Subject: Drive for our bench screw feeder

We make bench dispensers that feed small screws to assembly workers. Most of them go to one large electronics manufacturer, which reopens our price every year. We need a long-shaft DC gear motor to turn the feeder's wheels, 50,000 a year. Our aim is €5.50 each, delivered, falling by 3% a year.

It runs on 12 V from a 1.5 A supply. We only switch the current and reverse it, through two leads that we solder on at the back. We need 64 rpm unloaded, within 10%, and 0.27 N m at 40 rpm or more, on at most 4.2 W. The reduction is 70:1, as our incoming test bench is set for that. Stalled, it should give at least 0.8 N m. Screws do jam: 1.2 N m at the shaft must break nothing, and we cut the current within 5 s.

It has to fit our existing frame:
- Body 37 mm across, and at most 70 mm behind the mounting face, terminals included.
- Six M3 threads on a 31 mm circle; our screws enter 3 mm.
- A 12 mm round pilot, 6 mm high, round the shaft. Its centre is 7 mm off the body's middle, toward the midpoint between two threads.
- A 6 mm shaft that reaches 94 mm ahead of the face, with two parallel 3 mm cross holes for spring pins, 3 and 75 mm from the tip.
- At most 250 g.

Our frame steadies the far end, which leaves up to 10 N sideways at the outer cross hole. The shaft also takes a push or a pull of 50 N. Fitters lean on the tip now and then while they pin the wheels on.

The feeder stands indoors, dry but dusty, beside the operator. Please stay under 50 dB(A) at 1 m and keep grease away from the screws. The complete feeder is tested for radio disturbance to EN 55014-1.

The designer's answer:

**What the feeder asks of the rotor**

1. **Work the loads back through the gears.** Four meshes at about 90% each give 65%. So 0.27 N m at the shaft needs 0.27 / (70 × 0.65) = 5.9 mN m at the rotor. A 1.2 N m jam corresponds to 26 mN m there. At 70:1, 64 rpm means a rotor at 4,500 rpm.

2. **Use a brushed permanent-magnet motor.** A brushless one would need electronics, and the feeder only switches and reverses 12 V. Three poles with 280 turns of 0.12 mm wire should give 24 mN m/A and 13.3 ohms between the terminals, both estimates to be tested.
   - Unloaded, on 0.05 A: (12 − 0.05 × 13.3) / 0.024 = 472 rad/s, or 64 rpm at the shaft.
   - Rated: 5.9 / 24 + 0.05 = 0.30 A, 3.6 W and about 46 rpm.
   - Stalled: 12 / 13.3 = 0.9 A, which gives about 0.93 N m.
   - While a brush bridges two bars, the current rises to about 1.2 A, still inside the 1.5 A supply.

**Getting 70:1 beside an off-centre shaft**

3. **Use four spur stages: 10/25, 10/30, 12/28 and 10/40.** A planetary train ends on the middle, so it would need a further stage to reach the 7 mm offset. Three equal spur stages need 41-tooth wheels. At module 0.4 the first would reach 10.2 + 8.4 = 18.6 mm from the middle, and the cover's inside is only about 17 mm. With four stages no wheel reaches beyond 15.4 mm. Centre distances are 7, 8, 8 and 10 mm, so the first and third clusters share one pin and two pins carry all three.

4. **Shift the teeth.** Pinions are shifted out by 0.4 module, close to the 0.415 that ten teeth need to escape undercut. Wheels are shifted in by as much, which keeps the plain centre distances.

5. **Size the faces for the jam.** At the output wheel's 8 mm pitch radius, 1.2 N m is 150 N. Loaded at the tip, its 4 mm wide tooth sees 6 × 150 × 0.78 / (4 × 0.64²), about 430 MPa. This is the highest tooth stress in the train and calls for case-hardened steel. The first wheel sees only 13 N and about 105 MPa, so it is brass, as is the motor pinion, to quieten the fastest mesh.

**Holding the centres without a precise housing**

6. **Carry the gears in a cage of two stamped plates and three posts.** The other choice is to cast the pilot and the output's bearing seat into the cover. But the cover has 0.12 mm of room round the base. That much centre error takes up 2 × 0.12 × tan 20° = 0.09 mm of backlash, and the teeth have 0.07 mm. So the steel boss that forms the pilot is staked into the front plate, which also holds the gear pins' front ends. The casting encloses, clamps and carries the frame's threads, but sets no gear centre.

7. **Make five fits close at once.** The front plate drops over three posts and two pins with about 0.05 mm of room on each, so those holes need a 0.02 mm zone in each plate; the model still has 0.04 mm, which can bind. The rear plate grips the pins in 1.98 mm holes. The last mesh alone bends a 2 mm pin to about 570 MPa in a jam, hence hardened dowels.

**A 94 mm lever on short bearings**

8. **Use oil-soaked bronze bushes where the load allows.** Ball bearings would cost more and bring little at 64 rpm. The 10 N side load acts 92 mm ahead of the long bush's middle, with the tail bush 19 mm behind it. They carry about 58 and 48 N. With the rated tooth load added, the tail sees about 62 N, or 6 MPa. Its flange clears the motor pinion by 0.44 mm, so it cannot grow much.

9. **Harden the shaft.** A hand pushing 50 N at the tip puts 3.75 N m on the inner cross hole. With the hole in line with the push, that is about 620 MPa, which would bend a soft shaft. It is stainless 420 at 48 HRC (yield about 1,300 MPa).

10. **Give thrust its own faces.** A push goes through the tail shim to the tail bush's flange. A pull goes from the output wheel through a shim to the long bush. The wire ring only keeps the shaft in the front plate when that is lifted off.

**A motor that presses together**

11. **Draw the can in 1 mm steel.** It closes the magnets' field and seats the front bush. A spring pushes both magnets against two ribs in the can, which sets the field square to the brushes. The air gap is 0.4 mm. A ring varistor on the commutator damps sparks at their source.

**Shaping for 50,000 a year and €5.50**

12. **Spend on tools instead of minutes.**
   - Cover: die-cast zinc, which the mass limit allows. It needs draft and only a reamed hole and threads afterwards.
   - Base: die-cast aluminium, with bores and threads cut in one jig.
   - Plates, laminations, tags and leaves: stamped. Can and cap: drawn, with bends rounded.
   - Gears: turned and hobbed. Each cluster wheel sits on its pinion's own teeth, turned down, so no key is needed.
   - Posts, boss and output shaft: turned from bar. Rotor shaft: headed from wire.
   - Brush carrier, insulators and commutator hub: moulded, the carrier over its tags and the hub over its bars.

**Bought:** bushes, magnets, brushes, varistor, winding wire, gear pins, shims, snap ring, rivets and screws.

**Wiring:** none inside apart from the coil ends. The feeder's leads go onto two brass tags.

**Assembly**

1. Press the core and commutator onto the rotor shaft, wind the coils and solder them.
2. Fit the front bush, magnets, spring and rotor into the can.
3. Hold the brushes back with two pins through the cap, close it and stake the rim.
4. Press on the motor pinion, with the shaft backed through the cap. Screw on the base.
5. Set the rear plate with its posts and pins on the base. Stack and grease the clusters.
6. Lower the front plate, with boss, bush and output shaft, into mesh.
7. Slide the cover over the shaft and fit three M2 screws, tightened to 0.12 N m, which gives about 0.12 / (0.2 × 0.002) = 300 N each.

**Service:** with the motor off the frame and the feeder's wheels off the shaft, three screws free the cover, and then the gears lift out. The motor is staked shut and is replaced whole.

**Check against the request**

| Target | Verdict |
|---|---|
| 37 mm across | Met: 37.0 at the cover's rear rim |
| 70 mm behind the face | Met: 61 to the tags' tips |
| Threads, pilot, shaft, cross holes | Met: M3 through 4.5 mm on 31; pilot 12 × 6, 7 off; shaft 6, 94 out; holes at 3 and 75. The boss has 0.1 mm of room all round in the cover, so the pilot can sit that far off the thread circle |
| 250 g | Met by estimate: 205 g |
| 70:1 | Met exactly |
| 64 rpm; 0.27 N m at 40 rpm; 4.2 W; 0.8 N m stalled | 46 rpm on 3.6 W: met by calculation; motor constants and efficiency to be tested. Met only nominally: 64 rpm (72 if the constant is a tenth lower) and 0.8 N m (a winding 40 K warmer gives no more, a weak rotor angle less). Work both out, and rewind if they miss |
| 1.2 N m jam | Teeth (430 of about 600 MPa) and pins (under 800 of 1,500 MPa, all meshes in line) hold by calculation; the output wheel's knurled seat, the motor pinion's press fit and the cage are to be tested |
| 12 V from a 1.5 A supply | Met by estimate from rest: 1.2 A at most. Reversed at full speed it would draw about 1.8 A, or 2.3 A with two bars bridged, so the feeder must let it stop first; the buyer has yet to agree |
| Current cut within 5 s | Needed: stalled, it takes 11 W and has no cut-out. In 5 s one coil gains up to 68 K (6.8 W in 1.3 g), so its enamel must be chosen for that |
| 10 N sideways | Met by calculation: 6 of about 10 MPa; tail bush wear to be tested. There is little to spare, so the feeder must keep steadying the far end |
| 50 N push | Met by calculation: on the 10.7 mm² of the tail's shoulder it is 5 of about 10 MPa |
| Fitters leaning on the tip | At 50 N the shaft holds by calculation. The tail bush doesn't: 50 × 95 / 19 = 250 N is 25 MPa, and sintered bronze takes about 20 at rest. It must be solid bronze; bushes and cage then to be tested |
| 50 N pull | To be tested: only the press fit keeps the wheel on the shaft |
| 50 dB(A), EN 55014-1 | To be tested |
| Grease kept in, dust kept out | To be tested; the cover encloses the gears but has no seal, and the cap's two pin slots still need covering |
| €5.50 | Not costed, nor is the yearly 3% fall; both need quotes. Served by the bushes, the stamped cage, the castings and the staked joints |

The can's wall is worked hard magnetically, at an estimated 1.7 to 2.0 T. What that costs in torque must be worked out before release; it may take a thicker wall or a separate flux ring.

design.py (build123d, millimetres) builds the pieces and their assembly, and ends with product, the parts list, where each made piece names the folder of its shop programs. Its other words: bodies: what moves as one, the first standing still; joins: how the copies of a body hold; joints: a tree, each at 0 in the pose drawn; flexible: thin and springy; couples: gears, screws, belts and cables; cables: drawn only; order: each copy with the way it comes from, and how far; show: about six seconds of the product at work; stands: false if it is held, hung or bolted down; mounted: what a wall, door or bench holds; part_of: the larger machine; in_place: wound, tied or threaded where it sits; yearly: how many are made in a year; spec: the ratings, loads, sizes and flows of such a product; drives: what moves each axis; tools: tool points with their payload; tolerances: datums, sizes and fits that matter, by piece. Part 1 of 2:

FILE: design.py
"""Long-shaft DC gear motor: 12 V brushed motor, 70:1 offset spur gearbox, 37 mm across.

In the body's frame z points to the motor's back and x to the output's side; round pieces are built about their own z.
A size named ..._AT is a station along the body, counted from the mounting face.
"""

import math

from build123d import *


# Main sizes
LENGTH = 150
BODY_L = 56
OFFSET = 7  # output from the middle
PRESS, BUSH_PRESS = 0.02, 0.03  # interference, on the shaft: of ground and knurled seats, and of bushes and pegs
PLAY = 0.03  # running clearance, off the shaft
LOOSE = 0.2  # clearance where a moulded or stamped piece goes into another
END_FLOAT, ROTOR_FLOAT = 0.3, 0.5  # in all: of the output and of the gears on each pin, and of the rotor
EDGE = 0.2  # broken edges of small pieces
LEAD_IN = 0.3

# Cover
COVER_D, COVER_L = 37, 26
COVER_MOUTH_D = 34.9
COVER_FACE_T = 2.5
COVER_EDGE_R = 0.4
COVER_INNER_R = 0.5
OUTER_DRAFT, INNER_DRAFT, PIN_DRAFT = 0.5, 1, 2
RECESS_D, RECESS_HUB_D, RECESS_DEPTH, RECESS_TIP_R = 24.6, 16, 0.8, 1.2
RECESS_DRAFT, RECESS_BLEND_R = 25, 0.5
BOSS_HOLE_D = 12.2
HOLE_CIRCLE_D = 31  # mounting face of 37 mm gear motors: 6 x M3 on 31, 12 mm pilot 7 off the middle
MOUNT_D, MOUNT_COUNT, MOUNT_FIRST = 3, 6, 30
SCREW_D, SCREW_COUNT, SCREW_FIRST = 2, 3, 60
SCREW_L, SCREW_HEAD_D, SCREW_HEAD_H = 22, 4, 1.6  # length
SCREW_HOLE_D, SCREW_SINK_D, SCREW_SINK_DEPTH = 2.3, 4.2, 2
PAD_D, PAD_AT, PAD_ROOT_R = 5.6, 4.5, 0.4  # pads behind the holes; they clamp the cage
PIN_PAD_D, PIN_PAD_H = 3, 0.7  # these keep the gear pins in

# Gear cage
PLATE_D, PLATE_T, PLATE_LEAD_IN = 33.8, 1.2, 0.15
CAGE_L = 16.5
SCREW_NOTCH_W, PLATE_CORNER_R = 2.4, 0.6
PINION_HOLE_D = 5.6
PIN_D, PIN_L, PIN_AT, PIN_CHAMFER = 2, 18, 3.5, 0.35  # ISO 8734
PIN_SEAT_D = PIN_D - PRESS  # of the rear plate, which grips the pins; they are bought at m6, so the interference comes off the hole
RUNNING_BORE = 2.05  # of the front plate on the pins
POST_D, POST_PEG_D, POST_CIRCLE_D, POST_ANGLES = 3.5, 2, 28.4, (45, 195, 315)
POST_HEAD_L, POST_FOOT_L = 1.1, 3.2  # the foot goes on into the base as a dowel
POST_PLAY = 0.05  # off the head peg: the front plate has as much room on the posts as on the pins
PLATE_POSITION = 0.04  # the zone for each pin's and post's hole, so that all five go in at once
POST_L = CAGE_L - 2 * PLATE_T
GEARS_AT = PAD_AT + PLATE_T
REAR_PLATE_AT = GEARS_AT + POST_L

# Base
BASE_D, BASE_T = 34.5, 4
BASE_AT = PAD_AT + CAGE_L
BASE_BORE_D, BASE_DOWEL_D = 7.8, 2.1
BASE_POCKET_D, BASE_POCKET_DEPTH = 6.6, 1.6
PIN_POCKET_D, PIN_POCKET_DEPTH = 2.5, 0.8
MOTOR_SCREW_D, MOTOR_SCREW_L, MOTOR_SCREW_PITCH = 2.5, 6, 25
MOTOR_SCREW_HEAD_D, MOTOR_SCREW_HOLE_D, MOTOR_SCREW_SUNK = 5.6, 2.9, 0.5  # ISO 10642

# Gears: pinions shifted out and wheels in, so the centre distances are the plain ones
MODULE, PRESSURE_ANGLE, SHIFT, ROOT_R = 0.4, 20, 0.4, 0.12
PINION_TEETH = (10, 10, 12, 10)  # motor pinion, then clusters 1 to 3
WHEEL_TEETH = (25, 30, 28, 40)  # clusters 1 to 3, then the output
PINION_L = (3.5, 5.1, 7.8, 7.8)
WHEEL_W = (2, 2, 2.5, 4)
PINION_BACKLASH, WHEEL_BACKLASH = 0.01, 0.06
STUB_H = 0.4  # pinion teeth are turned down to this height, as the spline that carries the wheel
FLARE, FLARE_STOCK = 0.3, 0.05  # their ends are staked over into a countersink of the wheel; the length that this takes
GEAR_BORE = 2.1  # of all that turns on the pins; it outlasts the pinions' hardening
SPACER_D, SPACER_L, WASHER_T = 3.2, 3, 0.3
CENTRES = [MODULE * (p + w) / 2 for p, w in zip(PINION_TEETH, WHEEL_TEETH)]
RATIOS = [w / p for p, w in zip(PINION_TEETH, WHEEL_TEETH)]

# Output
SHAFT_D = 6
REACH = LENGTH - BODY_L
SHAFT_CHAMFER = 0.4
CROSS_HOLE_D, CROSS_HOLE_SINK_D, CROSS_HOLES = 3, 3.3, (3, 75)  # from the tip, for 3 mm spring pins
SHAFT_TURN = 62
SEAT_D, NECK_D, TAIL_D, TAIL_L = 5, 4.8, 3, 4.5
RING_WIRE, RING_BORE, RING_GAP, RING_GROOVE_R = 0.8, 5.2, 1.5, 0.5  # DIN 7993 A6; it keeps the shaft in the lifted front plate, and bears no thrust
SHIM_T = 0.5  # DIN 988: the wheel's shim takes a pull on the shaft to the output bush, the tail's a push to the tail bush
BOSS_D, BOSS_H, BOSS_CHAMFER = 12, 6, 0.4
BOSS_LIP_D, BOSS_LIP_T = 7.6, 2.1  # the spread ring passes the lip
BOSS_SPIGOT_D, BOSS_HEAD_D, BOSS_HEAD_H = 10.5, 11.1, 0.3
BUSH_D, BUSH_L, BUSH_CHAMFER = 9, 10, 0.3  # ISO 2795
TAIL_BUSH_D, TAIL_BUSH_L, TAIL_FLANGE_D, TAIL_FLANGE_T = 5, 4, 8, 1.5
BUSH_AT = BOSS_LIP_T - BOSS_H
RING_AT = EDGE - BOSS_H
OUTPUT_WHEEL_AT = BUSH_AT + BUSH_L + SHIM_T + END_FLOAT / 2
TAIL_BUSH_AT = REAR_PLATE_AT - TAIL_FLANGE_T
TAIL_AT = TAIL_BUSH_AT - SHIM_T - END_FLOAT / 2
SHAFT_END_AT = TAIL_AT + TAIL_L

# Can and end cap
CAN_D = 34
CAN_T, CAN_CORNER_R = 1, 1
CAN_AT = BASE_AT + BASE_T
CAN_L = BODY_L - CAN_AT
BAND_L, BAND_STEP_D, BAND_D = 2.6, 33.7, 33.9  # skimmed rim, flaring a little
CAP_T, CAP_SUNK = 1, 1
CAP_D, CAP_SEAT_D = 32.4, 32.5
KEY_W = 3  # the cap's two keys lie in notches of the rim
STAKE_W, STAKE_ANGLES, STAKE_REACH = 2, (45, 135, 225, 315), 0.7
DENT_W, DENT_L, DENT_DEPTH, DENT_ANGLES = 2.4, 1.2, 0.6, (50, 130, 230, 310)  # stops for the magnets' front ends
DENT_FROM = 1.5  # from the can's front face, which lies inside the cover's mouth
RIB_W, RIB_DEPTH, RIB_L, RIB_R = 3.6, 1.2, 6, 0.4  # drawn in at the can's corner, at each magnet's edge in the gap on +y; they set the field square to the brushes
NOSE_D, NOSE_H, NOSE_HOLE_D, NOSE_ROOT_R, NOSE_FLOOR_R = 8, 3.5, 3, 0.3, 0.4  # bush seats of can and cap
COLLAR_D, COLLAR_H = 3.5, 1  # plunged from the metal of their own holes; with the wall they carry the motor screws' threads
MOTOR_BUSH_D, MOTOR_BUSH_L = 6, 3  # ISO 2795
CAP_AT = BODY_L - CAP_SUNK - CAP_T

# Field
MAGNET_BORE, MAGNET_L, MAGNET_ARC, GLUE = 23.8, 15, 130, 0.05
MAGNET_AT = CAN_AT + DENT_FROM + DENT_L
SPRING_WIRE, SPRING_LEG, SPRING_SPAN, SPRING_OUT, SPRING_FREE = 0.8, 18, 12.4, 14.2, 15
SPRING_AT = CAN_AT + CAN_T + CAN_CORNER_R + SPRING_LEG

# Rotor
ROTOR_SHAFT_L, ROTOR_AT = 41, 17
PINION_SEAT_D, JOURNAL_D, HUB_SEAT_D, CORE_SEAT_D, CORE_STOP_D = 2, 2.5, 2.6, 3.5, 4.5  # the shaft's steps; hub and core sit on knurls
RAMP_L, RAMP_H = 0.6, 0.15  # lead-in of the core's seat
POLES = 3
CORE_D, CORE_HUB_D, CORE_TOOTH_W, CORE_SHOE_T, CORE_SLOT_W, CORE_CORNER_R = 23, 8, 5, 1.5, 2.2, 0.4  # tooth and hub carry a magnet's flux under the steel's knee
LAMINATION_T, LAMINATIONS = 0.5, 22
DIMPLE_D, DIMPLE_H, DIMPLE_OUT = 1, 0.25, 9.9  # a half-sheared peg in each pole locks a sheet to the next
CORE_FROM = 4.5  # from the can's floor
STACK_ROOM = 1.3  # free between the rear insulator and the commutator, so that thick strip takes nothing from the end float
INSULATOR_T, INSULATOR_HUB_D, INSULATOR_L = 0.8, 7, 3.1
LINER_T, LINER_L, LINER_PLAY, LINER_MOUTH_W, LINER_DRAFT = 0.7, 5, 0.1, 3, 0.5  # each insulator lines half of each slot
HORN_W, HORN_T, HORN_H = 4.8, 0.9, 2.3  # keeps the winding off the air gap
COIL_FROM, COIL_TO, COIL_BUILD = 3.8, 8, 1.6
WIRE_D, COIL_TURNS, COIL_OHMS = 0.12, 280, 19
WIRE_RADII = (5.2, 6.4)  # the start and the end of each winding
THRUST_D, THRUST_BORE, THRUST_T = 5, 2.6, 0.5
COMMUTATOR_D, BAR_T, BAR_L = 6, 0.5, 5.5
SKIM = 0.05  # turned off the brush track once the bars are moulded in
BAR_W, BAR_FOOT = 4.6, 1.8  # trimmed edges: across, and from the axis; they leave slots of 0.8
BAR_TAIL = 0.8  # turned in at 45 degrees: it anchors the bar in the hub, and leads the brushes on
HUB_FLANGE_D, HUB_FLANGE_T, HUB_COLLAR_L = 8.2, 1, 1.6  # the flange lies before the risers, the collar round the bars' roots
LUG_W, LUG_L = 1.4, 2.3  # three lugs of the hub lie in notches of the rear insulator, and time the bars to the poles
RISER_W, RISER_REACH, RISER_R = 1.6, 8, 0.4
TANG_NECK_W, TANG_NECK_L, TANG_NECK_OUT = 0.8, 0.8, 6.9  # the coil ends are wrapped round this neck and soldered
VARISTOR_D, VARISTOR_BORE, VARISTOR_T = 12, 8.5, 0.8
MOULD_DRAFT = 1
POLE_ANGLES = [k * 360 / POLES for k in range(POLES)]
SLOT_ANGLE = 180 / POLES
BAR_ANGLES = [a + 30 for a in POLE_ANGLES]  # a brush bridges two bars just as their coil faces a magnet
CORE_L = LAMINATIONS * LAMINATION_T
FRONT_BUSH_AT = CAN_AT - NOSE_H + CAN_T
REAR_BUSH_AT = CAP_AT + NOSE_H - MOTOR_BUSH_L
CORE_STOP_AT = FRONT_BUSH_AT + MOTOR_BUSH_L + THRUST_T + ROTOR_FLOAT / 2
CORE_AT = CAN_AT + CAN_T + CORE_FROM
HUB_AT = CORE_AT + CORE_L + INSULATOR_L + STACK_ROOM
HUB_L = REAR_BUSH_AT - ROTOR_FLOAT / 2 - THRUST_T - HUB_AT
BAR_AT = HUB_AT + HUB_FLANGE_T
BARREL_R = COMMUTATOR_D / 2 + SKIM - BAR_T  # of the hub under the bars
TRACK_FROM = HUB_COLLAR_L + EDGE  # from the risers

# Brush gear
TAG_PITCH, TAG_W, TAG_T, TAG_OUT = 24.1, 3, 0.5, 5
TAG_EYE_W, TAG_EYE_L, TAG_EYE_FROM = 1.4, 2, 2.3
TAG_TIP_W, TAG_TAPER_L, TAG_CORNER = 2, 1.5, 0.3
TAG_ROOT_L, TAG_ANCHOR_D = 1.6, 1.2  # below the rivet, and the hole that the carrier fills
CARRIER_D, CARRIER_T, CARRIER_BORE, CARRIER_WALL_H = 31.5, 1, 9, 3
STUD_D, STUD_HEAD_D, STUD_HEAD_H, STUD_PITCH = 1.6, 3, 0.7, 10  # hot-staked over the cap, each side of each tag
SLEEVE_L, SLEEVE_W, SLEEVE_H, SLEEVE_R = 4.8, 2.2, 1.6, 0.6  # insulates the tag from the cap
LEAF_T, LEAF_W, LEAF_R, LEAF_OUT, LEAF_TIP, LEAF_FREE = 0.15, 3, 1, 6, 2, 12
BRUSH_W, BRUSH_H, BRUSH_TANG, BRUSH_TANG_L = 2.6, 2.2, 1.4, 0.8
BARB_L, BARB_BITE = 0.4, 0.05  # two points in the leaf's window grip the tang
SPREADER_W, SPREADER_X, SPREADER_IN, SPREADER_LIFT = 1.4, 5, 3, 0.6  # slots: a pin enters inside each free leaf, and draws it out past its seat while the cap goes on
RIVET_D, RIVET_HEAD_D, RIVET_HEAD_H = 1, 1.8, 0.6
BRUSH_AT = BAR_AT + (HUB_COLLAR_L + BAR_L - LEAD_IN) / 2  # the middle of the bare track
LEAF_FOOT = (TAG_PITCH - TAG_T) / 2
TAG_L = BODY_L + TAG_OUT - BRUSH_AT  # from the rivet to the tip
STUDS = [(x * TAG_PITCH / 2, y * STUD_PITCH / 2) for x in (1, -1) for y in (1, -1)]
SPREADER_L = LEAF_OUT + SPREADER_LIFT - SPREADER_IN
SPREADERS = [(side * SPREADER_X, side * (SPREADER_IN + SPREADER_L / 2)) for side in (1, -1)]
CAP_SPREADERS = [(x, -y) for x, y in SPREADERS]  # the cap lies turned over


def polar(radius, degrees):
    return radius * math.cos(math.radians(degrees)), radius * math.sin(math.radians(degrees))


def slope(degrees):
    return math.tan(math.radians(degrees))


def corner(a, b, opposite):
    """The angle in a triangle between its sides a and b."""
    return math.degrees(math.acos((a * a + b * b - opposite * opposite) / (2 * a * b)))


OUTPUT = (OFFSET, 0)
PIN_A_ANGLE = corner(OFFSET, CENTRES[0], CENTRES[3])
PIN_A = polar(CENTRES[0], PIN_A_ANGLE)  # clusters 1 and 3
PIN_B_R = 9.1
PIN_B = polar(PIN_B_R, PIN_A_ANGLE + corner(CENTRES[0], PIN_B_R, CENTRES[1]))  # cluster 2
GEAR_AXES = [(0, 0), PIN_A, PIN_B, PIN_A, OUTPUT]
POSTS = [polar(POST_CIRCLE_D / 2, a) for a in POST_ANGLES]
MOUNTS = [polar(HOLE_CIRCLE_D / 2, MOUNT_FIRST + k * 360 / MOUNT_COUNT) for k in range(MOUNT_COUNT)]
SCREWS = [polar(HOLE_CIRCLE_D / 2, SCREW_FIRST + k * 360 / SCREW_COUNT) for k in range(SCREW_COUNT)]
MOTOR_SCREWS = [(0, MOTOR_SCREW_PITCH / 2), (0, -MOTOR_SCREW_PITCH / 2)]
OVER = Rot(180, 0, 0)
UP = (Align.CENTER, Align.CENTER, Align.MIN)
OUTWARD = (Align.MIN, Align.CENTER, Align.MIN)


def half_section(points, rounds=()):
    """Half a section (radius, z) for a revolve about z; rounds: (corner, radius)."""
    with BuildSketch() as half:
        Polygon(*points, align=None)
        for at, radius in rounds:
            fillet(half.vertices().sort_by_distance((*at, 0))[0], radius)
    return Plane.XZ * half.sketch


# ---------------------------------------------------------------- gearbox housing


def pad(d, height):
    """A drafted boss with a round root."""
    foot = d / 2 + height * slope(PIN_DRAFT)
    with BuildPart() as stud:
        revolve(half_section([(0, -EDGE), (foot + 1, -EDGE), (foot + 1, 0), (foot, 0), (d / 2, height), (0, height)], [((foot, 0), PAD_ROOT_R)]), Axis.Z)
    return stud.part


def make_cover(machined=True):
    """Die-cast cup; z = 0 is the mounting face."""
    face_r = COVER_D / 2 - COVER_L * slope(OUTER_DRAFT)
    floor_r = COVER_MOUTH_D / 2 - (COVER_L - COVER_FACE_T) * slope(INNER_DRAFT)
    pad_h = PAD_AT - COVER_FACE_T
    with BuildPart() as cover:
        revolve(half_section([(0, 0), (face_r, 0), (COVER_D / 2, COVER_L), (COVER_MOUTH_D / 2 + LEAD_IN, COVER_L), (COVER_MOUTH_D / 2, COVER_L - LEAD_IN), (floor_r, COVER_FACE_T), (0, COVER_FACE_T)],
                        [((face_r, 0), COVER_EDGE_R), ((floor_r, COVER_FACE_T), COVER_INNER_R)]), Axis.Z)
        with BuildPart(Plane.XY.offset(COVER_FACE_T)):
            with Locations(*MOUNTS, *SCREWS):
                add(pad(PAD_D, pad_h))
            with Locations(PIN_A, PIN_B):
                add(pad(PIN_PAD_D, PIN_PAD_H))
            Cylinder((COVER_MOUTH_D / 2 + face_r) / 2, pad_h, align=UP, mode=Mode.INTERSECT)
        with BuildSketch() as crescent:
            Circle(RECESS_D / 2)
            with Locations(OUTPUT):
                Circle(RECESS_HUB_D / 2, mode=Mode.SUBTRACT)
            fillet([v for v in crescent.vertices() if abs(v.Y) > RECESS_TIP_R], RECESS_TIP_R)
        extrude(amount=RECESS_DEPTH, taper=RECESS_DRAFT, mode=Mode.SUBTRACT)
        face, floor = cover.faces().filter_by(Plane.XY).sort_by(Axis.Z)[:2]
        fillet([*face.inner_wires()[0].edges(), *floor.edges()], RECESS_BLEND_R)
        with Locations(*SCREWS):
            Cone(SCREW_SINK_D / 2 + SCREW_SINK_DEPTH * slope(PIN_DRAFT), SCREW_SINK_D / 2, SCREW_SINK_DEPTH, align=UP, mode=Mode.SUBTRACT)
            Cone(SCREW_HOLE_D / 2 + PAD_AT * slope(PIN_DRAFT), SCREW_HOLE_D / 2, PAD_AT, align=UP, mode=Mode.SUBTRACT)
        if machined:
            with Locations(OUTPUT):
                Cylinder(BOSS_HOLE_D / 2, COVER_FACE_T, align=UP, mode=Mode.SUBTRACT)
            with Locations(*[Pos(*at) * OVER for at in MOUNTS]):
                CounterSinkHole(MOUNT_D / 2, MOUNT_D / 2 + EDGE, PAD_AT, 90)
    return cover.part


def make_base(machined=True):
    """Die-cast disc between cage and motor; z = 0 is the cage's side."""
    r = BASE_D / 2
    with BuildPart() as base:
        revolve(half_section([(0, 0), (r - LEAD_IN, 0), (r, LEAD_IN), (r + (BASE_T - LEAD_IN) * slope(INNER_DRAFT), BASE_T), (0, BASE_T)]), Axis.Z)
        for places, d, depth in (([OUTPUT], BASE_POCKET_D, BASE_POCKET_DEPTH), ([PIN_A, PIN_B], PIN_POCKET_D, PIN_POCKET_DEPTH)):
            with Locations(*places):  # room for the tail bush and for the ends of the gear pins
                Cone(d / 2 + depth * slope(5 * PIN_DRAFT), d / 2, depth, align=UP, mode=Mode.SUBTRACT)
        head, hole = MOTOR_SCREW_HEAD_D / 2, MOTOR_SCREW_HOLE_D / 2
        with Locations(*MOTOR_SCREWS):
            Cone(head + MOTOR_SCREW_SUNK, 0, head + MOTOR_SCREW_SUNK, align=UP, mode=Mode.SUBTRACT)
            Cone(hole + BASE_T * slope(2 * PIN_DRAFT), hole, BASE_T, align=UP, mode=Mode.SUBTRACT)
        if machined:
            with Locations((0, 0, BASE_T)):
                CounterSinkHole(BASE_BORE_D / 2, BASE_BORE_D / 2 + LEAD_IN, BASE_T, 90)
            with Locations(*[Pos(*at) * OVER for at in POSTS]):
                CounterSinkHole(BASE_DOWEL_D / 2, BASE_DOWEL_D / 2 + LEAD_IN, BASE_T, 90)
            with Locations(*SCREWS):
                Cylinder(SCREW_D / 2, BASE_T, align=UP, mode=Mode.SUBTRACT)
    return base.part


def plate_outline():
    """A disc with a notch for each cover screw."""
    with BuildSketch() as outline:
        Circle(PLATE_D / 2)
        with PolarLocations(HOLE_CIRCLE_D / 2 + SCREW_NOTCH_W, SCREW_COUNT, SCREW_FIRST):
            SlotCenterToCenter(2 * SCREW_NOTCH_W, SCREW_NOTCH_W, mode=Mode.SUBTRACT)
        fillet([v for v in outline.vertices() if math.hypot(v.X, v.Y) > PLATE_D / 2 - EDGE and v.X < PLATE_D / 2 - EDGE], PLATE_CORNER_R)
    return outline.sketch


FRONT_PLATE_HOLES = [(OUTPUT, BOSS_SPIGOT_D), (PIN_A, RUNNING_BORE), (PIN_B, RUNNING_BORE), *[(p, POST_PEG_D) for p in POSTS]]
REAR_PLATE_HOLES = [(OUTPUT, TAIL_BUSH_D), (PIN_A, PIN_SEAT_D), (PIN_B, PIN_SEAT_D), *[(p, POST_PEG_D) for p in POSTS]]


def make_front_plate():
    with BuildPart() as plate:
        extrude(plate_outline(), PLATE_T)
        for at, d in FRONT_PLATE_HOLES:
            with Locations((*at, PLATE_T)):
                CounterSinkHole(d / 2, d / 2 + PLATE_LEAD_IN, PLATE_T, 90)
    return plate.part


def make_rear_plate():
    with BuildPart() as plate:
        extrude(plate_outline(), PLATE_T)
        Hole(PINION_HOLE_D / 2)
        for at, d in REAR_PLATE_HOLES:
            with Locations(Pos(*at) * OVER):
                CounterSinkHole(d / 2, d / 2 + PLATE_LEAD_IN, PLATE_T, 90)
    return plate.part


def make_post():
    """z = 0 is the shoulder under the front plate."""
    r, head, foot, end = POST_D / 2, (POST_PEG_D - POST_PLAY) / 2, (POST_PEG_D + BUSH_PRESS) / 2, POST_L + POST_FOOT_L
    with BuildPart() as post:
        revolve(half_section([(0, -POST_HEAD_L), (head - LEAD_IN, -POST_HEAD_L), (head, LEAD_IN - POST_HEAD_L), (head, 0), (r, 0), (r, POST_L),
                         (foot, POST_L), (foot, end - LEAD_IN), (foot - LEAD_IN, end), (0, end)]), Axis.Z)
    return post.part


def make_boss(staked=True):
    """z = 0 is the shoulder on the front plate. Its spigot is staked over behind the plate."""
    r, spigot, bore, lip, front = BOSS_D / 2, (BOSS_SPIGOT_D - PLAY) / 2, BUSH_D / 2, BOSS_LIP_D / 2, -BOSS_H - PAD_AT
    head, top = BOSS_HEAD_D / 2, PLATE_T + BOSS_HEAD_H
    straight = PLATE_T + BOSS_HEAD_H * (head**2 - bore**2) / (spigot**2 - bore**2)
    end = [(spigot, PLATE_T), (head, PLATE_T), (head, top), (bore, top)] if staked else [(spigot, straight), (bore, straight)]
    with BuildPart() as boss:
        revolve(half_section([(lip, front), (r - BOSS_CHAMFER, front), (r, front + BOSS_CHAMFER), (r, 0), (spigot, 0), *end,
                         (bore, front + BOSS_LIP_T), (lip, front + BOSS_LIP_T)]), Axis.Z)
    return boss.part


def make_output_shaft():
    """z = 0 lies in the mounting face. The wheel's seat is knurled. It is hardened, as a hand on the tip would bend a soft one at the inner cross hole."""
    r, seat, neck, tail = (SHAFT_D - PLAY) / 2, (SEAT_D + PRESS) / 2, NECK_D / 2, (TAIL_D - PLAY) / 2
    seat_end = OUTPUT_WHEEL_AT + WHEEL_W[3]
    with BuildPart() as shaft:
        revolve(half_section([(0, -REACH), (r - SHAFT_CHAMFER, -REACH), (r, SHAFT_CHAMFER - REACH), (r, OUTPUT_WHEEL_AT), (seat, OUTPUT_WHEEL_AT), (seat, seat_end),
                         (neck, seat_end + LEAD_IN), (neck, TAIL_AT), (tail, TAIL_AT), (tail, SHAFT_END_AT - LEAD_IN), (tail - LEAD_IN, SHAFT_END_AT), (0, SHAFT_END_AT)]), Axis.Z)
        with Locations((0, 0, RING_AT)):
            Torus(RING_BORE / 2 + RING_GROOVE_R, RING_GROOVE_R, mode=Mode.SUBTRACT)
        for from_tip in CROSS_HOLES:
            with Locations(*[Plane((side * r, 0, from_tip - REACH), z_dir=(side, 0, 0)) for side in (1, -1)]):
                CounterSinkHole(CROSS_HOLE_D / 2, CROSS_HOLE_SINK_D / 2, SHAFT_D, 90)
    return shaft.part


# ---------------------------------------------------------------- gears


def tip_d(teeth, shift):
    return MODULE * (teeth + 2 + 2 * shift)


def root_d(teeth, shift):
    return MODULE * (teeth - 2.5 + 2 * shift)


def stub_d(teeth):
    return root_d(teeth, SHIFT) + 2 * STUB_H


def half_tooth(teeth, shift, backlash, radius):
    """Half the angle that an involute tooth takes up at this radius."""
    pressure = math.radians(PRESSURE_ANGLE)
    base = MODULE * teeth / 2 * math.cos(pressure)
    roll = math.acos(min(base / radius, 1))
    thick = MODULE * (math.pi / 2 + 2 * shift * math.tan(pressure)) - backlash
    return math.degrees(thick / (MODULE * teeth) + math.tan(pressure) - pressure - math.tan(roll) + roll)


def gear_outline(teeth, shift, backlash):
    """Involute teeth, the first on x."""
    tip, root = tip_d(teeth, shift) / 2, root_d(teeth, shift) / 2
    start = MODULE * teeth / 2 * math.cos(math.radians(PRESSURE_ANGLE))
    flank = [(r, half_tooth(teeth, shift, backlash, r)) for r in (start + (tip - start) * f for f in (0, 0.1, 0.3, 0.6, 1))]
    pitch, foot, top = 360 / teeth, flank[0][1], flank[-1][1]
    toe = foot + math.degrees(ROOT_R / root)
    with BuildLine() as tooth:
        for side in (-1, 1):
            Spline(*[polar(r, side * a) for r, a in flank])
            straight = Line(polar(start, side * foot), polar(root + ROOT_R, side * foot))
            TangentArc(straight @ 1, polar(root, side * toe), tangent=straight % 1)
        CenterArc((0, 0), tip, -top, 2 * top)
        CenterArc((0, 0), root, toe, pitch - 2 * toe)
    with BuildSketch() as outline:
        make_face([edge.rotate(Axis.Z, k * pitch) for k in range(teeth) for edge in tooth.edges()])
    return outline.sketch


def spline_corners(teeth):
    """The hole that a wheel has for the stub teeth of its pinion."""
    root, stub = root_d(teeth, SHIFT) / 2 + 0.05, stub_d(teeth) / 2
    half = [(r, half_tooth(teeth, SHIFT, 0, r)) for r in (root, (root + stub) / 2, stub)]
    tooth = [(r, -a) for r, a in half] + half[::-1]
    return [polar(r, k * 360 / teeth + a) for k in range(teeth) for r, a in tooth]


def make_motor_pinion():
    with BuildPart() as pinion:
        extrude(gear_outline(PINION_TEETH[0], SHIFT, PINION_BACKLASH), PINION_L[0])
        with Locations((0, 0, PINION_L[0])):
            CounterSinkHole(PINION_SEAT_D / 2, PINION_SEAT_D / 2 + EDGE, PINION_L[0], 90)
    return pinion.part


def cluster_pinion(cluster, staked=True):
    """Pinion of cluster 1, 2 or 3; its back end is turned down for the wheel, and staked over behind it."""
    teeth, shoulder = PINION_TEETH[cluster], PINION_L[cluster] - WHEEL_W[cluster - 1]
    length = PINION_L[cluster] + (0 if staked else FLARE_STOCK)
    stub, outside = (stub_d(teeth) + PRESS) / 2, tip_d(teeth, SHIFT)
    end = [(stub + FLARE, length), (stub, length - FLARE)] if staked else [(stub - EDGE, length), (stub, length - EDGE)]
    with BuildPart() as pinion:
        extrude(gear_outline(teeth, SHIFT, PINION_BACKLASH), length)
        revolve(half_section([(stub, shoulder), (outside, shoulder), (outside, length), *end]), Axis.Z, mode=Mode.SUBTRACT)
        with Locations((0, 0, length)):
            CounterSinkHole(GEAR_BORE / 2, GEAR_BORE / 2 + EDGE, length, 90)
    return pinion.part


def cluster_wheel(cluster):
    """Wheel of cluster 1, 2 or 3."""
    width, teeth = WHEEL_W[cluster - 1], PINION_TEETH[cluster]
    with BuildPart() as wheel:
        extrude(gear_outline(WHEEL_TEETH[cluster - 1], -SHIFT, WHEEL_BACKLASH), width)
        with BuildSketch():
            Polygon(*spline_corners(teeth), align=None)
        extrude(amount=width, mode=Mode.SUBTRACT)
        with Locations((0, 0, width)):
            CounterSinkHole(PIN_D / 2, stub_d(teeth) / 2 + FLARE, width, 90)
    return wheel.part


def make_first_pinion():
    return cluster_pinion(1)


def make_first_wheel():
    return cluster_wheel(1)


def make_second_pinion():
    return cluster_pinion(2)


def make_second_wheel():
    return cluster_wheel(2)


def make_third_pinion():
    return cluster_pinion(3)


def make_third_wheel():
    return cluster_wheel(3)


def make_output_wheel():
    with BuildPart() as wheel:
        extrude(gear_outline(WHEEL_TEETH[3], -SHIFT, WHEEL_BACKLASH), WHEEL_W[3])
        Hole(SEAT_D / 2)
    return wheel.part


# ---------------------------------------------------------------- stator


def nose_section(seat_d=MOTOR_BUSH_D):
    """Corners of the drawn bush seat, from the sheet's inner face round to its outer one, and their radii. The seat points to -z."""
    seat, floor, out = seat_d / 2, CAN_T - NOSE_H, NOSE_D / 2
    points = [(seat, CAN_T), (seat, floor), (0, floor), (0, -NOSE_H), (out, -NOSE_H), (out, 0)]
    return points, [(points[0], NOSE_ROOT_R + CAN_T), (points[1], NOSE_FLOOR_R), (points[4], NOSE_FLOOR_R + CAN_T), (points[5], NOSE_ROOT_R)]


def magnet_ribs(under):
    """The two side stops of the magnets, from the can's front face: their inside (under = 0), or the flutes that they leave outside (under = CAN_T)."""
    with BuildPart() as ribs:
        with BuildSketch():
            for edge, side in ((MAGNET_ARC / 2, 1), (180 - MAGNET_ARC / 2, -1)):
                with Locations(Rot(0, 0, edge) * Pos(CAN_D / 2 - CAN_T - RIB_DEPTH + under, side * RIB_W / 2)):
                    RectangleRounded(RIB_W, RIB_W - 2 * under, RIB_R, align=(Align.MIN, Align.CENTER))
        extrude(amount=RIB_L - under)
        fillet(ribs.edges().group_by(Axis.Z)[-1], LEAD_IN)
    return ribs.part


def make_can(staked=True):
    """Deep-drawn; z = 0 is its front face. The nose is skimmed to centre the base. The rim is bored for the cap, notched for its keys and staked over it."""
    r, bore, band, seat, step = CAN_D / 2, CAN_D / 2 - CAN_T, BAND_D / 2, CAP_SEAT_D / 2, CAP_AT - CAN_AT
    pilot = (BASE_BORE_D - PLAY) / 2
    nose, rounds = nose_section()
    with BuildPart() as can:
        revolve(half_section([*nose, (r, 0), (r, CAN_L - BAND_L), (BAND_STEP_D / 2, CAN_L - BAND_L), (band, CAN_L), (seat, CAN_L), (seat, step), (bore, step), (bore, CAN_T)],
                        [*rounds, ((r, 0), CAN_CORNER_R + CAN_T), ((bore, CAN_T), CAN_CORNER_R)]), Axis.Z)
        with BuildPart():
            add(magnet_ribs(0))
            revolve(half_section([(0, EDGE), (bore - EDGE, EDGE), (bore + EDGE, CAN_T + EDGE), (bore + EDGE, CAN_L), (0, CAN_L)]), Axis.Z, mode=Mode.INTERSECT)
        add(magnet_ribs(CAN_T), mode=Mode.SUBTRACT)
        revolve(half_section([(pilot, -NOSE_H), (NOSE_D, -NOSE_H), (NOSE_D, 0), (pilot, 0)], [((pilot, 0), EDGE)]), Axis.Z, mode=Mode.SUBTRACT)
        with Locations(*MOTOR_SCREWS):
            Cylinder(COLLAR_D / 2, CAN_T + COLLAR_H, align=UP)
            Hole(MOTOR_SCREW_D / 2)
        Hole(NOSE_HOLE_D / 2)
        with Locations((0, 0, step)):
            Box(2 * CAN_D, KEY_W + LOOSE, CAN_L, align=UP, mode=Mode.SUBTRACT)
        if staked:
            for angle in STAKE_ANGLES:
                with Locations(Location((0, 0, CAN_L - CAP_SUNK), angle)):
                    Box(CAN_D, STAKE_W, CAP_SUNK, align=OUTWARD, mode=Mode.SUBTRACT)
                with Locations(Location((*polar(seat - STAKE_REACH, angle), CAN_L - CAP_SUNK), angle)):
                    Box(STAKE_REACH + EDGE, STAKE_W, CAP_SUNK / 2, align=OUTWARD)
            for angle in DENT_ANGLES:
                with Locations(Location((*polar(bore - DENT_DEPTH, angle), DENT_FROM), angle)):
                    Box(CAN_T, DENT_W, DENT_L, align=OUTWARD)
                with Locations(Location((*polar(r - DENT_DEPTH, angle), DENT_FROM), angle)):
                    Box(CAN_T, DENT_W - 2 * EDGE, DENT_L - EDGE, align=OUTWARD, mode=Mode.SUBTRACT)
    return can.part


def cap_outline():
    with BuildSketch() as outline:
        Circle(CAP_D / 2)
        RectangleRounded(BAND_STEP_D, KEY_W, CAP_T / 2)
    return outline.sketch


def make_end_cap():
    """z = 0 is its outer face; the bush seat points to -z, as on the can."""
    nose, rounds = nose_section()
    with BuildPart() as cap:
        revolve(half_section([*nose, (NOSE_D, 0), (NOSE_D, CAP_T)], rounds), Axis.Z)
        with BuildSketch():
            add(cap_outline())
            Circle(NOSE_D, mode=Mode.SUBTRACT)
            with GridLocations(TAG_PITCH, 0, 2, 1):
                RectangleRounded(SLEEVE_W + LOOSE, SLEEVE_L + LOOSE, SLEEVE_R, mode=Mode.SUBTRACT)
        extrude(amount=CAP_T)
        with BuildSketch():
            with Locations(*CAP_SPREADERS):
                SlotOverall(SPREADER_L, SPREADER_W, rotation=90)
        extrude(amount=CAP_T, mode=Mode.SUBTRACT)
        Hole(NOSE_HOLE_D / 2)
        with Locations(*STUDS):
            Hole((STUD_D + LOOSE) / 2)
    return cap.part


def make_magnet():
    r, bore = CAN_D / 2 - CAN_T - GLUE, MAGNET_BORE / 2
    with BuildPart() as magnet:
        half = half_section([(bore, 0), (r, 0), (r, MAGNET_L), (bore, MAGNET_L)])
        revolve(half.rotate(Axis.Z, -MAGNET_ARC / 2), Axis.Z, MAGNET_ARC)
    return magnet.part


def make_magnet_spring():
    """A hairpin in the gap on -y that pushes both magnets onto their side stops; its tips, toward +z, go down to the can's floor, and its bow ends under the brush carrier."""
    half = SPRING_SPAN / 2
    with BuildPart() as spring:
        with BuildLine(Plane.XZ) as path:
            Line((-half, SPRING_LEG), (-half, 0))
            CenterArc((0, 0), half, 180, 180)
            Line((half, 0), (half, SPRING_LEG))
        with BuildSketch(Plane((-half, 0, SPRING_LEG))):
            Circle(SPRING_WIRE / 2)
        sweep(path=path.wire())
    return spring.part


def make_brush_carrier(staked=True):
    """Moulded over the two tags; z = 0 lies on the cap, and the sleeves and studs go through it."""
    r, h = CARRIER_D / 2, CARRIER_WALL_H
    lean = h * slope(MOULD_DRAFT)
    with BuildPart() as carrier:
        revolve(half_section([(CARRIER_BORE / 2, 0), (r, 0), (r - lean, -h), (r - CARRIER_T + lean, -h), (r - CARRIER_T, -CARRIER_T), (CARRIER_BORE / 2 + lean, -CARRIER_T)],
                             [((r - CARRIER_T, -CARRIER_T), CARRIER_T / 2)]), Axis.Z)
        with BuildSketch():
            with GridLocations(TAG_PITCH, 0, 2, 1):
                RectangleRounded(SLEEVE_W, SLEEVE_L, SLEEVE_R)
        extrude(amount=SLEEVE_H)
        with Locations(*STUDS):
            Cylinder(STUD_D / 2, CAP_T, align=UP)
            with Locations((0, 0, CAP_T)):
                head_d = STUD_HEAD_D if staked else STUD_D
                Cylinder(head_d / 2, STUD_HEAD_H * (STUD_HEAD_D / head_d) ** 2, align=UP)
        with GridLocations(TAG_PITCH, 0, 2, 1):
            Box(TAG_T, TAG_W, 2 * h, mode=Mode.SUBTRACT)
            Cylinder(TAG_ANCHOR_D / 2, 2 * TAG_T, rotation=(0, 90, 0))
        with BuildSketch():
            with Locations(*SPREADERS):
                SlotOverall(SPREADER_L, SPREADER_W, rotation=90)
        extrude(amount=-CARRIER_T, mode=Mode.SUBTRACT)
    return carrier.part


def make_tag():
    """Flat in xy, with the rivet at the origin and the solder eye and the tapered tip toward +y."""
    with BuildPart() as tag:
        with BuildSketch() as outline:
            side = [(TAG_W / 2, -TAG_ROOT_L), (TAG_W / 2, TAG_L - TAG_TAPER_L), (TAG_TIP_W / 2, TAG_L)]
            Polygon(*side, *[(-x, y) for x, y in side[::-1]], align=None)
            fillet(outline.vertices(), TAG_CORNER)
            with Locations((0, TAG_L - TAG_EYE_FROM)):
                SlotOverall(TAG_EYE_L, TAG_EYE_W, rotation=90, mode=Mode.SUBTRACT)
        extrude(amount=TAG_T)
        Hole(RIVET_D / 2)
        with Locations((0, CAP_AT - BRUSH_AT)):
            Hole(TAG_ANCHOR_D / 2)
    return tag.part


def leaf_window():
    """Corners of the window for the brush's tang: (along the leaf, across it)."""
    half, point = BRUSH_TANG / 2, BRUSH_TANG / 2 - BARB_BITE
    end = [(point + BARB_L, -half), (point, 0), (point + BARB_L, half)]
    return end + [(-u, -v) for u, v in end]


def make_brush_leaf():
    """In the motor's frame: the foot lies under the tag on +x, and the arm runs past the commutator on +y."""
    x, y, t = LEAF_FOOT, LEAF_OUT, LEAF_T
    with BuildPart() as leaf:
        with BuildSketch() as strip:
            Polygon((x, -TAG_W / 2), (x, y + t), (-LEAF_TIP, y + t), (-LEAF_TIP, y), (x - t, y), (x - t, -TAG_W / 2), align=None)
            fillet(strip.vertices().sort_by_distance((x, y + t, 0))[0], LEAF_R + t)
            fillet([v for v in strip.vertices() if abs(v.X - x + t) + abs(v.Y - y) < t / 2], LEAF_R)
        extrude(amount=LEAF_W / 2, both=True)
        with Locations(Plane((x, 0, 0), z_dir=(1, 0, 0))):
            Hole(RIVET_D / 2, 2 * t)
        with BuildSketch(Plane.XZ.offset(-y)):
            Polygon(*leaf_window(), align=None)
        extrude(amount=2 * t, both=True, mode=Mode.SUBTRACT)
    return leaf.part


def make_brush():
    """Bedded in to the commutator, whose axis is z; its tang goes through the leaf."""
    with BuildPart() as brush:
        Box(BRUSH_W, LEAF_OUT, BRUSH_H, align=(Align.CENTER, Align.MIN, Align.CENTER))
        Box(BRUSH_TANG, LEAF_OUT + BRUSH_TANG_L, BRUSH_TANG, align=(Align.CENTER, Align.MIN, Align.CENTER))
        Cylinder(COMMUTATOR_D / 2, BRUSH_H, mode=Mode.SUBTRACT)
    return brush.part


# ---------------------------------------------------------------- rotor


def rotor_shaft_section(stock=0):
    """Corners (radius, z) of the shaft, with stock on the faces that are ground. The pinion stops on a cone, the core on the collar, the commutator on the step behind the core's seat."""
    pinion, journal = (PINION_SEAT_D + PRESS) / 2 + stock, (JOURNAL_D - PLAY) / 2 + stock
    collar, core, hub = CORE_STOP_D / 2, (CORE_SEAT_D + PRESS) / 2, (HUB_SEAT_D + PRESS) / 2
    cone, front, stop, step, end = PINION_L[0] - EDGE, CORE_STOP_AT - ROTOR_AT - stock, CORE_AT - ROTOR_AT, HUB_AT - ROTOR_AT, ROTOR_SHAFT_L
    return [(0, 0), (pinion - EDGE, 0), (pinion, LEAD_IN), (pinion, cone), (journal, cone + journal - pinion), (journal, front), (collar, front), (collar, stop),
            (core, stop), (core, step - RAMP_L), (core - RAMP_H, step), (hub, step), (hub, step + HUB_L - RAMP_L), (journal, step + HUB_L - EDGE),
            (journal, end - LEAD_IN), (journal - EDGE, end), (0, end)]


def make_rotor_shaft():
    """z = 0 is the pinion's end. The collar's front face and the commutator's step set the end float."""
    with BuildPart() as shaft:
        revolve(half_section(rotor_shaft_section()), Axis.Z)
    return shaft.part


def core_outline():
    """Three T-shaped poles, the first on x."""
    with BuildSketch() as outline:
        Circle(CORE_D / 2)
        Circle(CORE_D / 2 - CORE_SHOE_T, mode=Mode.SUBTRACT)
        with PolarLocations(CORE_D / 2, POLES, SLOT_ANGLE):
            Rectangle(4 * CORE_SHOE_T, CORE_SLOT_W, mode=Mode.SUBTRACT)
        with PolarLocations(0, POLES):
            Rectangle((CORE_D - CORE_SHOE_T) / 2, CORE_TOOTH_W, align=(Align.MIN, Align.CENTER))
        Circle(CORE_HUB_D / 2)
        fillet([v for v in outline.vertices() if abs(v.Y) > EDGE], CORE_CORNER_R)
    return outline.sketch


def make_lamination():
    with BuildPart() as lamination:
        extrude(core_outline(), LAMINATION_T)
        Hole(CORE_SEAT_D / 2)
        with PolarLocations(DIMPLE_OUT, POLES):
            Cylinder(DIMPLE_D / 2, DIMPLE_H, align=UP, mode=Mode.SUBTRACT)
            with Locations((0, 0, LAMINATION_T)):
                Cylinder((DIMPLE_D + PRESS) / 2, DIMPLE_H, align=UP)
    return lamination.part


def slot_outlines(inset, corner_r):
    """The core's three winding slots, drawn in from the steel."""
    with BuildSketch() as slots:
        Circle(CORE_D / 2 - CORE_SHOE_T - inset)
        Circle(CORE_HUB_D / 2 + inset, mode=Mode.SUBTRACT)
        with PolarLocations(0, POLES):
            Rectangle(CORE_D / 2, CORE_TOOTH_W + 2 * inset, align=(Align.MIN, Align.CENTER), mode=Mode.SUBTRACT)
        fillet(slots.vertices(), corner_r)
    return slots.sketch


def make_insulator():
    """Lies on the core at z = 0. Its liners plug into the slots, which clock it, and keep the wire off the steel; its hub is notched for the commutator's lugs."""
    room = slot_outlines(LINER_PLAY + LINER_T, LEAD_IN)
    with BuildSketch() as winding_room:
        add(room)
        with PolarLocations(CORE_D / 2 - CORE_SHOE_T, POLES, SLOT_ANGLE):
            Rectangle(4 * CORE_SHOE_T, LINER_MOUTH_W)
    with BuildPart() as insulator:
        with BuildSketch():
            Circle(CORE_D / 2 - CORE_SHOE_T - LINER_PLAY)
            add(winding_room.sketch, mode=Mode.SUBTRACT)
            with PolarLocations(DIMPLE_OUT, POLES):
                Circle(DIMPLE_D / 2 + EDGE, mode=Mode.SUBTRACT)
        extrude(amount=INSULATOR_T)
        with BuildSketch():
            add(slot_outlines(LINER_PLAY, CORE_CORNER_R))
            add(winding_room.sketch, mode=Mode.SUBTRACT)
        extrude(amount=-LINER_L, taper=LINER_DRAFT)
        with BuildSketch(Plane.XY.offset(INSULATOR_T)):
            with PolarLocations(COIL_TO + EDGE + HORN_T / 2, POLES):
                Rectangle(HORN_T, HORN_W)
        extrude(amount=HORN_H, taper=MOULD_DRAFT / 2)
        with BuildSketch(Plane.XY.offset(INSULATOR_T)):
            Circle(INSULATOR_HUB_D / 2)
            Circle((CORE_STOP_D + LOOSE) / 2, mode=Mode.SUBTRACT)
            with PolarLocations(INSULATOR_HUB_D / 2, POLES, SLOT_ANGLE):
                Rectangle(INSULATOR_HUB_D, LUG_W + LOOSE / 2, mode=Mode.SUBTRACT)
        extrude(amount=INSULATOR_L - INSULATOR_T, taper=MOULD_DRAFT)
        Hole((CORE_STOP_D + LOOSE) / 2)
    return insulator.part


def make_coil():
    """The winding round the pole on x, over the liners. z = 0 is the core's middle."""
    w, h = CORE_TOOTH_W + 2 * (LINER_PLAY + LINER_T), CORE_L + 2 * INSULATOR_T
    with BuildPart() as coil:
        with BuildSketch(Plane.YZ.offset(COIL_FROM)):
            RectangleRounded(w + 2 * COIL_BUILD, h + 2 * COIL_BUILD, COIL_BUILD)
        extrude(amount=COIL_TO - COIL_FROM)
        fillet(coil.faces().filter_by(Axis.X).edges(), COIL_BUILD / 3)
        Box(CORE_D, w, h, mode=Mode.SUBTRACT)
    return coil.part


def bar_faces(reach, tail):
    """Corners (radius, z) of a bar's outer and of its inner face, from the riser's tip to the tail's, each with its bend radii."""
    r, inner = BARREL_R + BAR_T, BARREL_R
    outside = [(reach, BAR_T), (r, BAR_T), (r, BAR_L), (r - tail, BAR_L + tail)]
    inside = [(reach, 0), (inner, 0), (inner, BAR_L - BAR_T * slope(45 / 2)), (r - tail - BAR_T * math.sqrt(2), BAR_L + tail)]
    return (outside, [(outside[1], RISER_R), (outside[2], RISER_R + BAR_T)]), (inside, [(inside[1], RISER_R + BAR_T), (inside[2], RISER_R)])


def make_commutator_bar(skimmed=True):
    """A third of a copper sleeve, about x. The riser at z = 0 ends in a necked tang for the coil ends; the tail dives into the hub."""
    (outside, outer_bends), (inside, inner_bends) = bar_faces(RISER_REACH, BAR_TAIL)
    with BuildPart() as bar:
        half = half_section([*outside, *inside[::-1]], outer_bends + inner_bends)
        revolve(half.rotate(Axis.Z, -90), Axis.Z, 180)
        with Locations((BAR_FOOT, 0)):
            Box(RISER_REACH, BAR_W, BAR_L + BAR_TAIL, align=OUTWARD, mode=Mode.INTERSECT)
        with GridLocations(0, RISER_W + RISER_REACH, 1, 2):
            Box(2 * RISER_REACH, RISER_REACH, RISER_R + BAR_T, align=UP, mode=Mode.SUBTRACT)
        with BuildSketch():
            with Locations((TANG_NECK_OUT, 0)), GridLocations(0, TANG_NECK_W + RISER_W, 1, 2):
                RectangleRounded(TANG_NECK_L, RISER_W, BAR_T / 2)
        extrude(amount=BAR_T, mode=Mode.SUBTRACT)
        if skimmed:
            with Locations((0, 0, TRACK_FROM)):
                add(flat_ring(HUB_FLANGE_D, COMMUTATOR_D, BAR_L), mode=Mode.SUBTRACT)
    return bar.part


def make_commutator_hub(bore=HUB_SEAT_D, stock=0):
    """Moulded over the three bars: its collar hoops their roots and keys their risers, and its barrel covers their tails. z = 0 lies on the shaft's step."""
    r, barrel, collar, end = HUB_FLANGE_D / 2, BARREL_R, HUB_FLANGE_T + HUB_COLLAR_L, HUB_L + stock
    with BuildPart() as hub:
        half = half_section([(bore / 2, 0), (r, 0), (r, collar), (barrel, collar), (barrel, end - EDGE), (barrel - EDGE, end), (bore / 2, end)])
        revolve(half.rotate(Axis.Z, BAR_ANGLES[0] + SLOT_ANGLE), Axis.Z)
        with BuildSketch():
            with PolarLocations(0, POLES, SLOT_ANGLE):
                Rectangle(r, LUG_W, align=(Align.MIN, Align.CENTER))
            Circle(r, mode=Mode.INTERSECT)
            Circle((CORE_STOP_D + LOOSE) / 2, mode=Mode.SUBTRACT)
        extrude(amount=-LUG_L)
        chamfer(hub.edges().group_by(Axis.Z)[0].filter_by(GeomType.LINE), LEAD_IN)
        for angle in BAR_ANGLES:
            with Locations(Location((0, 0, HUB_FLANGE_T), angle)):
                add(make_commutator_bar(skimmed=False), mode=Mode.SUBTRACT)
    return hub.part


def flat_ring(outside, bore, thickness):
    with BuildPart() as ring:
        Cylinder(outside / 2, thickness, align=UP)
        Hole(bore / 2)
    return ring.part


def make_gear_spacer():
    return flat_ring(SPACER_D, GEAR_BORE, SPACER_L)


def make_gear_washer():
    return flat_ring(SPACER_D, GEAR_BORE, WASHER_T)


def make_thrust_washer():
    return flat_ring(THRUST_D, THRUST_BORE, THRUST_T)


# ---------------------------------------------------------------- standard parts


def make_cover_screw():
    with BuildPart() as screw:
        Cylinder(SCREW_HEAD_D / 2, SCREW_HEAD_H, align=UP)
        fillet(screw.edges().sort_by(Axis.Z)[-1], SCREW_HEAD_H / 2)
        with Locations((0, 0, -SCREW_L)):
            Cylinder(SCREW_D / 2, SCREW_L, align=UP)
        chamfer(screw.edges().sort_by(Axis.Z)[0], EDGE)
        with Locations(*[Location((0, 0, SCREW_HEAD_H), a) for a in (0, 90)]):
            Box(SCREW_D, SCREW_D / 4, SCREW_HEAD_H, mode=Mode.SUBTRACT)
    return screw.part


def make_motor_screw():
    r, head = MOTOR_SCREW_D / 2, MOTOR_SCREW_HEAD_D / 2
    with BuildPart() as screw:
        revolve(half_section([(0, 0), (head, 0), (r, r - head), (r, LEAD_IN - MOTOR_SCREW_L), (r - LEAD_IN, -MOTOR_SCREW_L), (0, -MOTOR_SCREW_L)]), Axis.Z)
        with BuildSketch():
            RegularPolygon(0.3 * MOTOR_SCREW_D, 6, major_radius=False)
        extrude(amount=-r, mode=Mode.SUBTRACT)
    return screw.part

def make_gear_pin():
    with BuildPart() as pin:
        r, edge = PIN_D / 2, EDGE / 2
        revolve(half_section([(0, 0), (r - edge, 0), (r, edge), (r, PIN_L - PIN_CHAMFER), (r - edge, PIN_L), (0, PIN_L)]), Axis.Z)
    return pin.part


def make_snap_ring():
    with BuildPart() as ring:
        Torus((RING_BORE + RING_WIRE) / 2, RING_WIRE / 2)
        Box(SHAFT_D, RING_GAP, 2 * RING_WIRE, align=(Align.MIN, Align.CENTER, Align.CENTER), mode=Mode.SUBTRACT)
    return ring.part


def make_output_shim():
    return flat_ring(2 * SHAFT_D, SHAFT_D + 2 * PLAY, SHIM_T)


def make_tail_shim():
    return flat_ring(2 * TAIL_D, TAIL_D + 2 * PLAY, SHIM_T)


def plain_bush(bore, seat, length):
    with BuildPart() as bush:
        Cylinder((seat + BUSH_PRESS) / 2, length, align=UP)
        Hole(bore / 2)
        chamfer(bush.edges().filter_by(GeomType.CIRCLE), BUSH_CHAMFER)
    return bush.part


def make_output_bush():
    return plain_bush(SHAFT_D, BUSH_D, BUSH_L)


def make_motor_bush():
    return plain_bush(JOURNAL_D, MOTOR_BUSH_D, MOTOR_BUSH_L)


def make_tail_bush():
    """z = 0 is the flange's thrust face."""
    with BuildPart() as bush:
        Cylinder((TAIL_BUSH_D + BUSH_PRESS) / 2, TAIL_BUSH_L, align=UP)
        Cylinder(TAIL_FLANGE_D / 2, TAIL_FLANGE_T, align=UP)
        Hole(TAIL_D / 2)
        rims = bush.edges().filter_by(GeomType.CIRCLE).group_by(Axis.Z)
        chamfer(rims[0] + rims[-1], BUSH_CHAMFER)
    return bush.part


def make_varistor():
    return flat_ring(VARISTOR_D, VARISTOR_BORE, VARISTOR_T)


def make_leaf_rivet():
    grip = TAG_T + LEAF_T
    with BuildPart() as rivet:
        revolve(half_section([(0, RIVET_HEAD_H), (RIVET_HEAD_D / 4, RIVET_HEAD_H), (RIVET_HEAD_D / 2, 0), (RIVET_D / 2, 0), (RIVET_D / 2, -grip),
                         (RIVET_HEAD_D / 2, -grip), (RIVET_HEAD_D / 4, -grip - RIVET_HEAD_H), (0, -grip - RIVET_HEAD_H)]), Axis.Z)
    return rivet.part


# ---------------------------------------------------------------- assembly

BODY = Location((0, 0, COVER_D / 2), (0, 90, 0))
CLUSTER_3_AT = GEARS_AT + WASHER_T + END_FLOAT / 4
CLUSTER_2_AT = GEARS_AT + SPACER_L + END_FLOAT / 2
CLUSTER_1_AT = CLUSTER_3_AT + PINION_L[3] + WASHER_T + END_FLOAT / 2
PINION_AT = [ROTOR_AT, CLUSTER_1_AT, CLUSTER_2_AT, CLUSTER_3_AT]


def place(station, at=(0, 0), turn=0):
    return BODY * Location((*at, station), turn)


def point(station, at=(0, 0)):
    return [round(v, 3) for v in place(station, at).position]


def mesh_turns():
    """How each gear stands so that its teeth lie in the gaps of the one before."""
    turns = [0]
    for k, ratio in enumerate(RATIOS):
        (ax, ay), (bx, by) = GEAR_AXES[k], GEAR_AXES[k + 1]
        line = math.degrees(math.atan2(by - ay, bx - ax))
        turns.append(line + 180 + 180 / WHEEL_TEETH[k] - (turns[k] - line) / ratio)
    return turns


TURNS = mesh_turns()


def pinion_place(k):
    return place(PINION_AT[k], GEAR_AXES[k], TURNS[k])


def wheel_place(k):
    return pinion_place(k) * Pos(0, 0, PINION_L[k] - WHEEL_W[k - 1])


if __name__ == "__main__":
    post, gear_pin, spacer, cover_screw, motor_screw = make_post(), make_gear_pin(), make_gear_spacer(), make_cover_screw(), make_motor_screw()
    washer, motor_bush, magnet = make_gear_washer(), make_motor_bush(), make_magnet()
    tag, leaf, brush, rivet = make_tag(), make_brush_leaf(), make_brush(), make_leaf_rivet()
    lamination, insulator, coil, bar, thrust_washer = make_lamination(), make_insulator(), make_coil(), make_commutator_bar(), make_thrust_washer()
    sides = (0, 180)
    assembly = Compound(children=[
        place(0) * make_cover(),  # Cover-1
        *[place(SCREW_SINK_DEPTH, at) * OVER * cover_screw for at in SCREWS],  # Cover screw
        place(BASE_AT) * make_base(),  # Base-1
        *[place(BASE_AT + MOTOR_SCREW_SUNK, at) * OVER * motor_screw for at in MOTOR_SCREWS],  # Motor screw
        place(PAD_AT) * make_front_plate(),  # Front plate-1
        place(REAR_PLATE_AT) * make_rear_plate(),  # Rear plate-1
        *[place(GEARS_AT, at) * post for at in POSTS],  # Post
        *[place(PIN_AT, at) * gear_pin for at in (PIN_A, PIN_B)],  # Gear pin
        place(PAD_AT, OUTPUT) * make_boss(),  # Boss-1
        place(BUSH_AT, OUTPUT) * make_output_bush(),  # Output bush-1
        place(TAIL_BUSH_AT, OUTPUT) * make_tail_bush(),  # Tail bush-1
        place(0, OUTPUT, SHAFT_TURN) * make_output_shaft(),  # Output shaft-1
        place(OUTPUT_WHEEL_AT, OUTPUT, TURNS[4]) * make_output_wheel(),  # Output wheel-1
        place(RING_AT, OUTPUT) * make_snap_ring(),  # Snap ring-1
        place(OUTPUT_WHEEL_AT - END_FLOAT / 4 - SHIM_T, OUTPUT) * make_output_shim(),  # Output shim-1
        place(TAIL_AT + END_FLOAT / 4, OUTPUT) * make_tail_shim(),  # Tail shim-1
        pinion_place(0) * make_motor_pinion(),  # Motor pinion-1
        pinion_place(1) * make_first_pinion(),  # First pinion-1
        wheel_place(1) * make_first_wheel(),  # First wheel-1
        pinion_place(2) * make_second_pinion(),  # Second pinion-1
        wheel_place(2) * make_second_wheel(),  # Second wheel-1
        pinion_place(3) * make_third_pinion(),  # Third pinion-1
        wheel_place(3) * make_third_wheel(),  # Third wheel-1
        *[place(at, PIN_A) * washer for at in (GEARS_AT, CLUSTER_1_AT - END_FLOAT / 4 - WASHER_T, REAR_PLATE_AT - WASHER_T)],  # Gear washer
        *[place(at, PIN_B) * spacer for at in (GEARS_AT, REAR_PLATE_AT - SPACER_L)],  # Gear spacer
        place(CAN_AT) * make_can(),  # Can-1
        place(CAP_AT + CAP_T) * OVER * make_end_cap(),  # End cap-1
        place(FRONT_BUSH_AT) * motor_bush,  # Motor bush-1
        place(REAR_BUSH_AT + MOTOR_BUSH_L) * OVER * motor_bush,  # Motor bush-2
        *[place(MAGNET_AT, turn=a) * magnet for a in sides],  # Magnet
        place(SPRING_AT, (0, -SPRING_OUT)) * OVER * make_magnet_spring(),  # Magnet spring-1
        place(CAP_AT) * make_brush_carrier(),  # Brush carrier-1
        *[place(BRUSH_AT, turn=a) * Plane.YZ.offset(LEAF_FOOT).location * tag for a in sides],  # Tag
        *[place(BRUSH_AT, turn=a) * leaf for a in sides],  # Brush leaf
        *[place(BRUSH_AT, turn=a) * Plane.YZ.offset(LEAF_FOOT + TAG_T).location * rivet for a in sides],  # Leaf rivet
        *[place(BRUSH_AT, turn=a) * brush for a in sides],  # Brush
        place(ROTOR_AT) * make_rotor_shaft(),  # Rotor shaft-1
        *[place(CORE_AT + k * LAMINATION_T) * lamination for k in range(LAMINATIONS)],  # Lamination
        place(CORE_AT) * OVER * insulator,  # Core insulator-1
        place(CORE_AT + CORE_L) * insulator,  # Core insulator-2
        *[place(CORE_AT + CORE_L / 2, turn=a) * coil for a in POLE_ANGLES],  # Coil
        place(HUB_AT) * make_commutator_hub(),  # Commutator hub-1
        *[place(BAR_AT, turn=a) * bar for a in BAR_ANGLES],  # Commutator bar
        place(BAR_AT + BAR_T) * make_varistor(),  # Varistor-1
        *[place(at) * thrust_washer for at in (CORE_STOP_AT - THRUST_T, HUB_AT + HUB_L)],  # Thrust washer
    ])


def copies(name, count):
    return [f"{name}-{k + 1}" for k in range(count)]


def made(name, material, finish, **more):
    return {name: {"folder": name.lower().replace(" ", "_"), "material": material, "finish": finish, **more}}
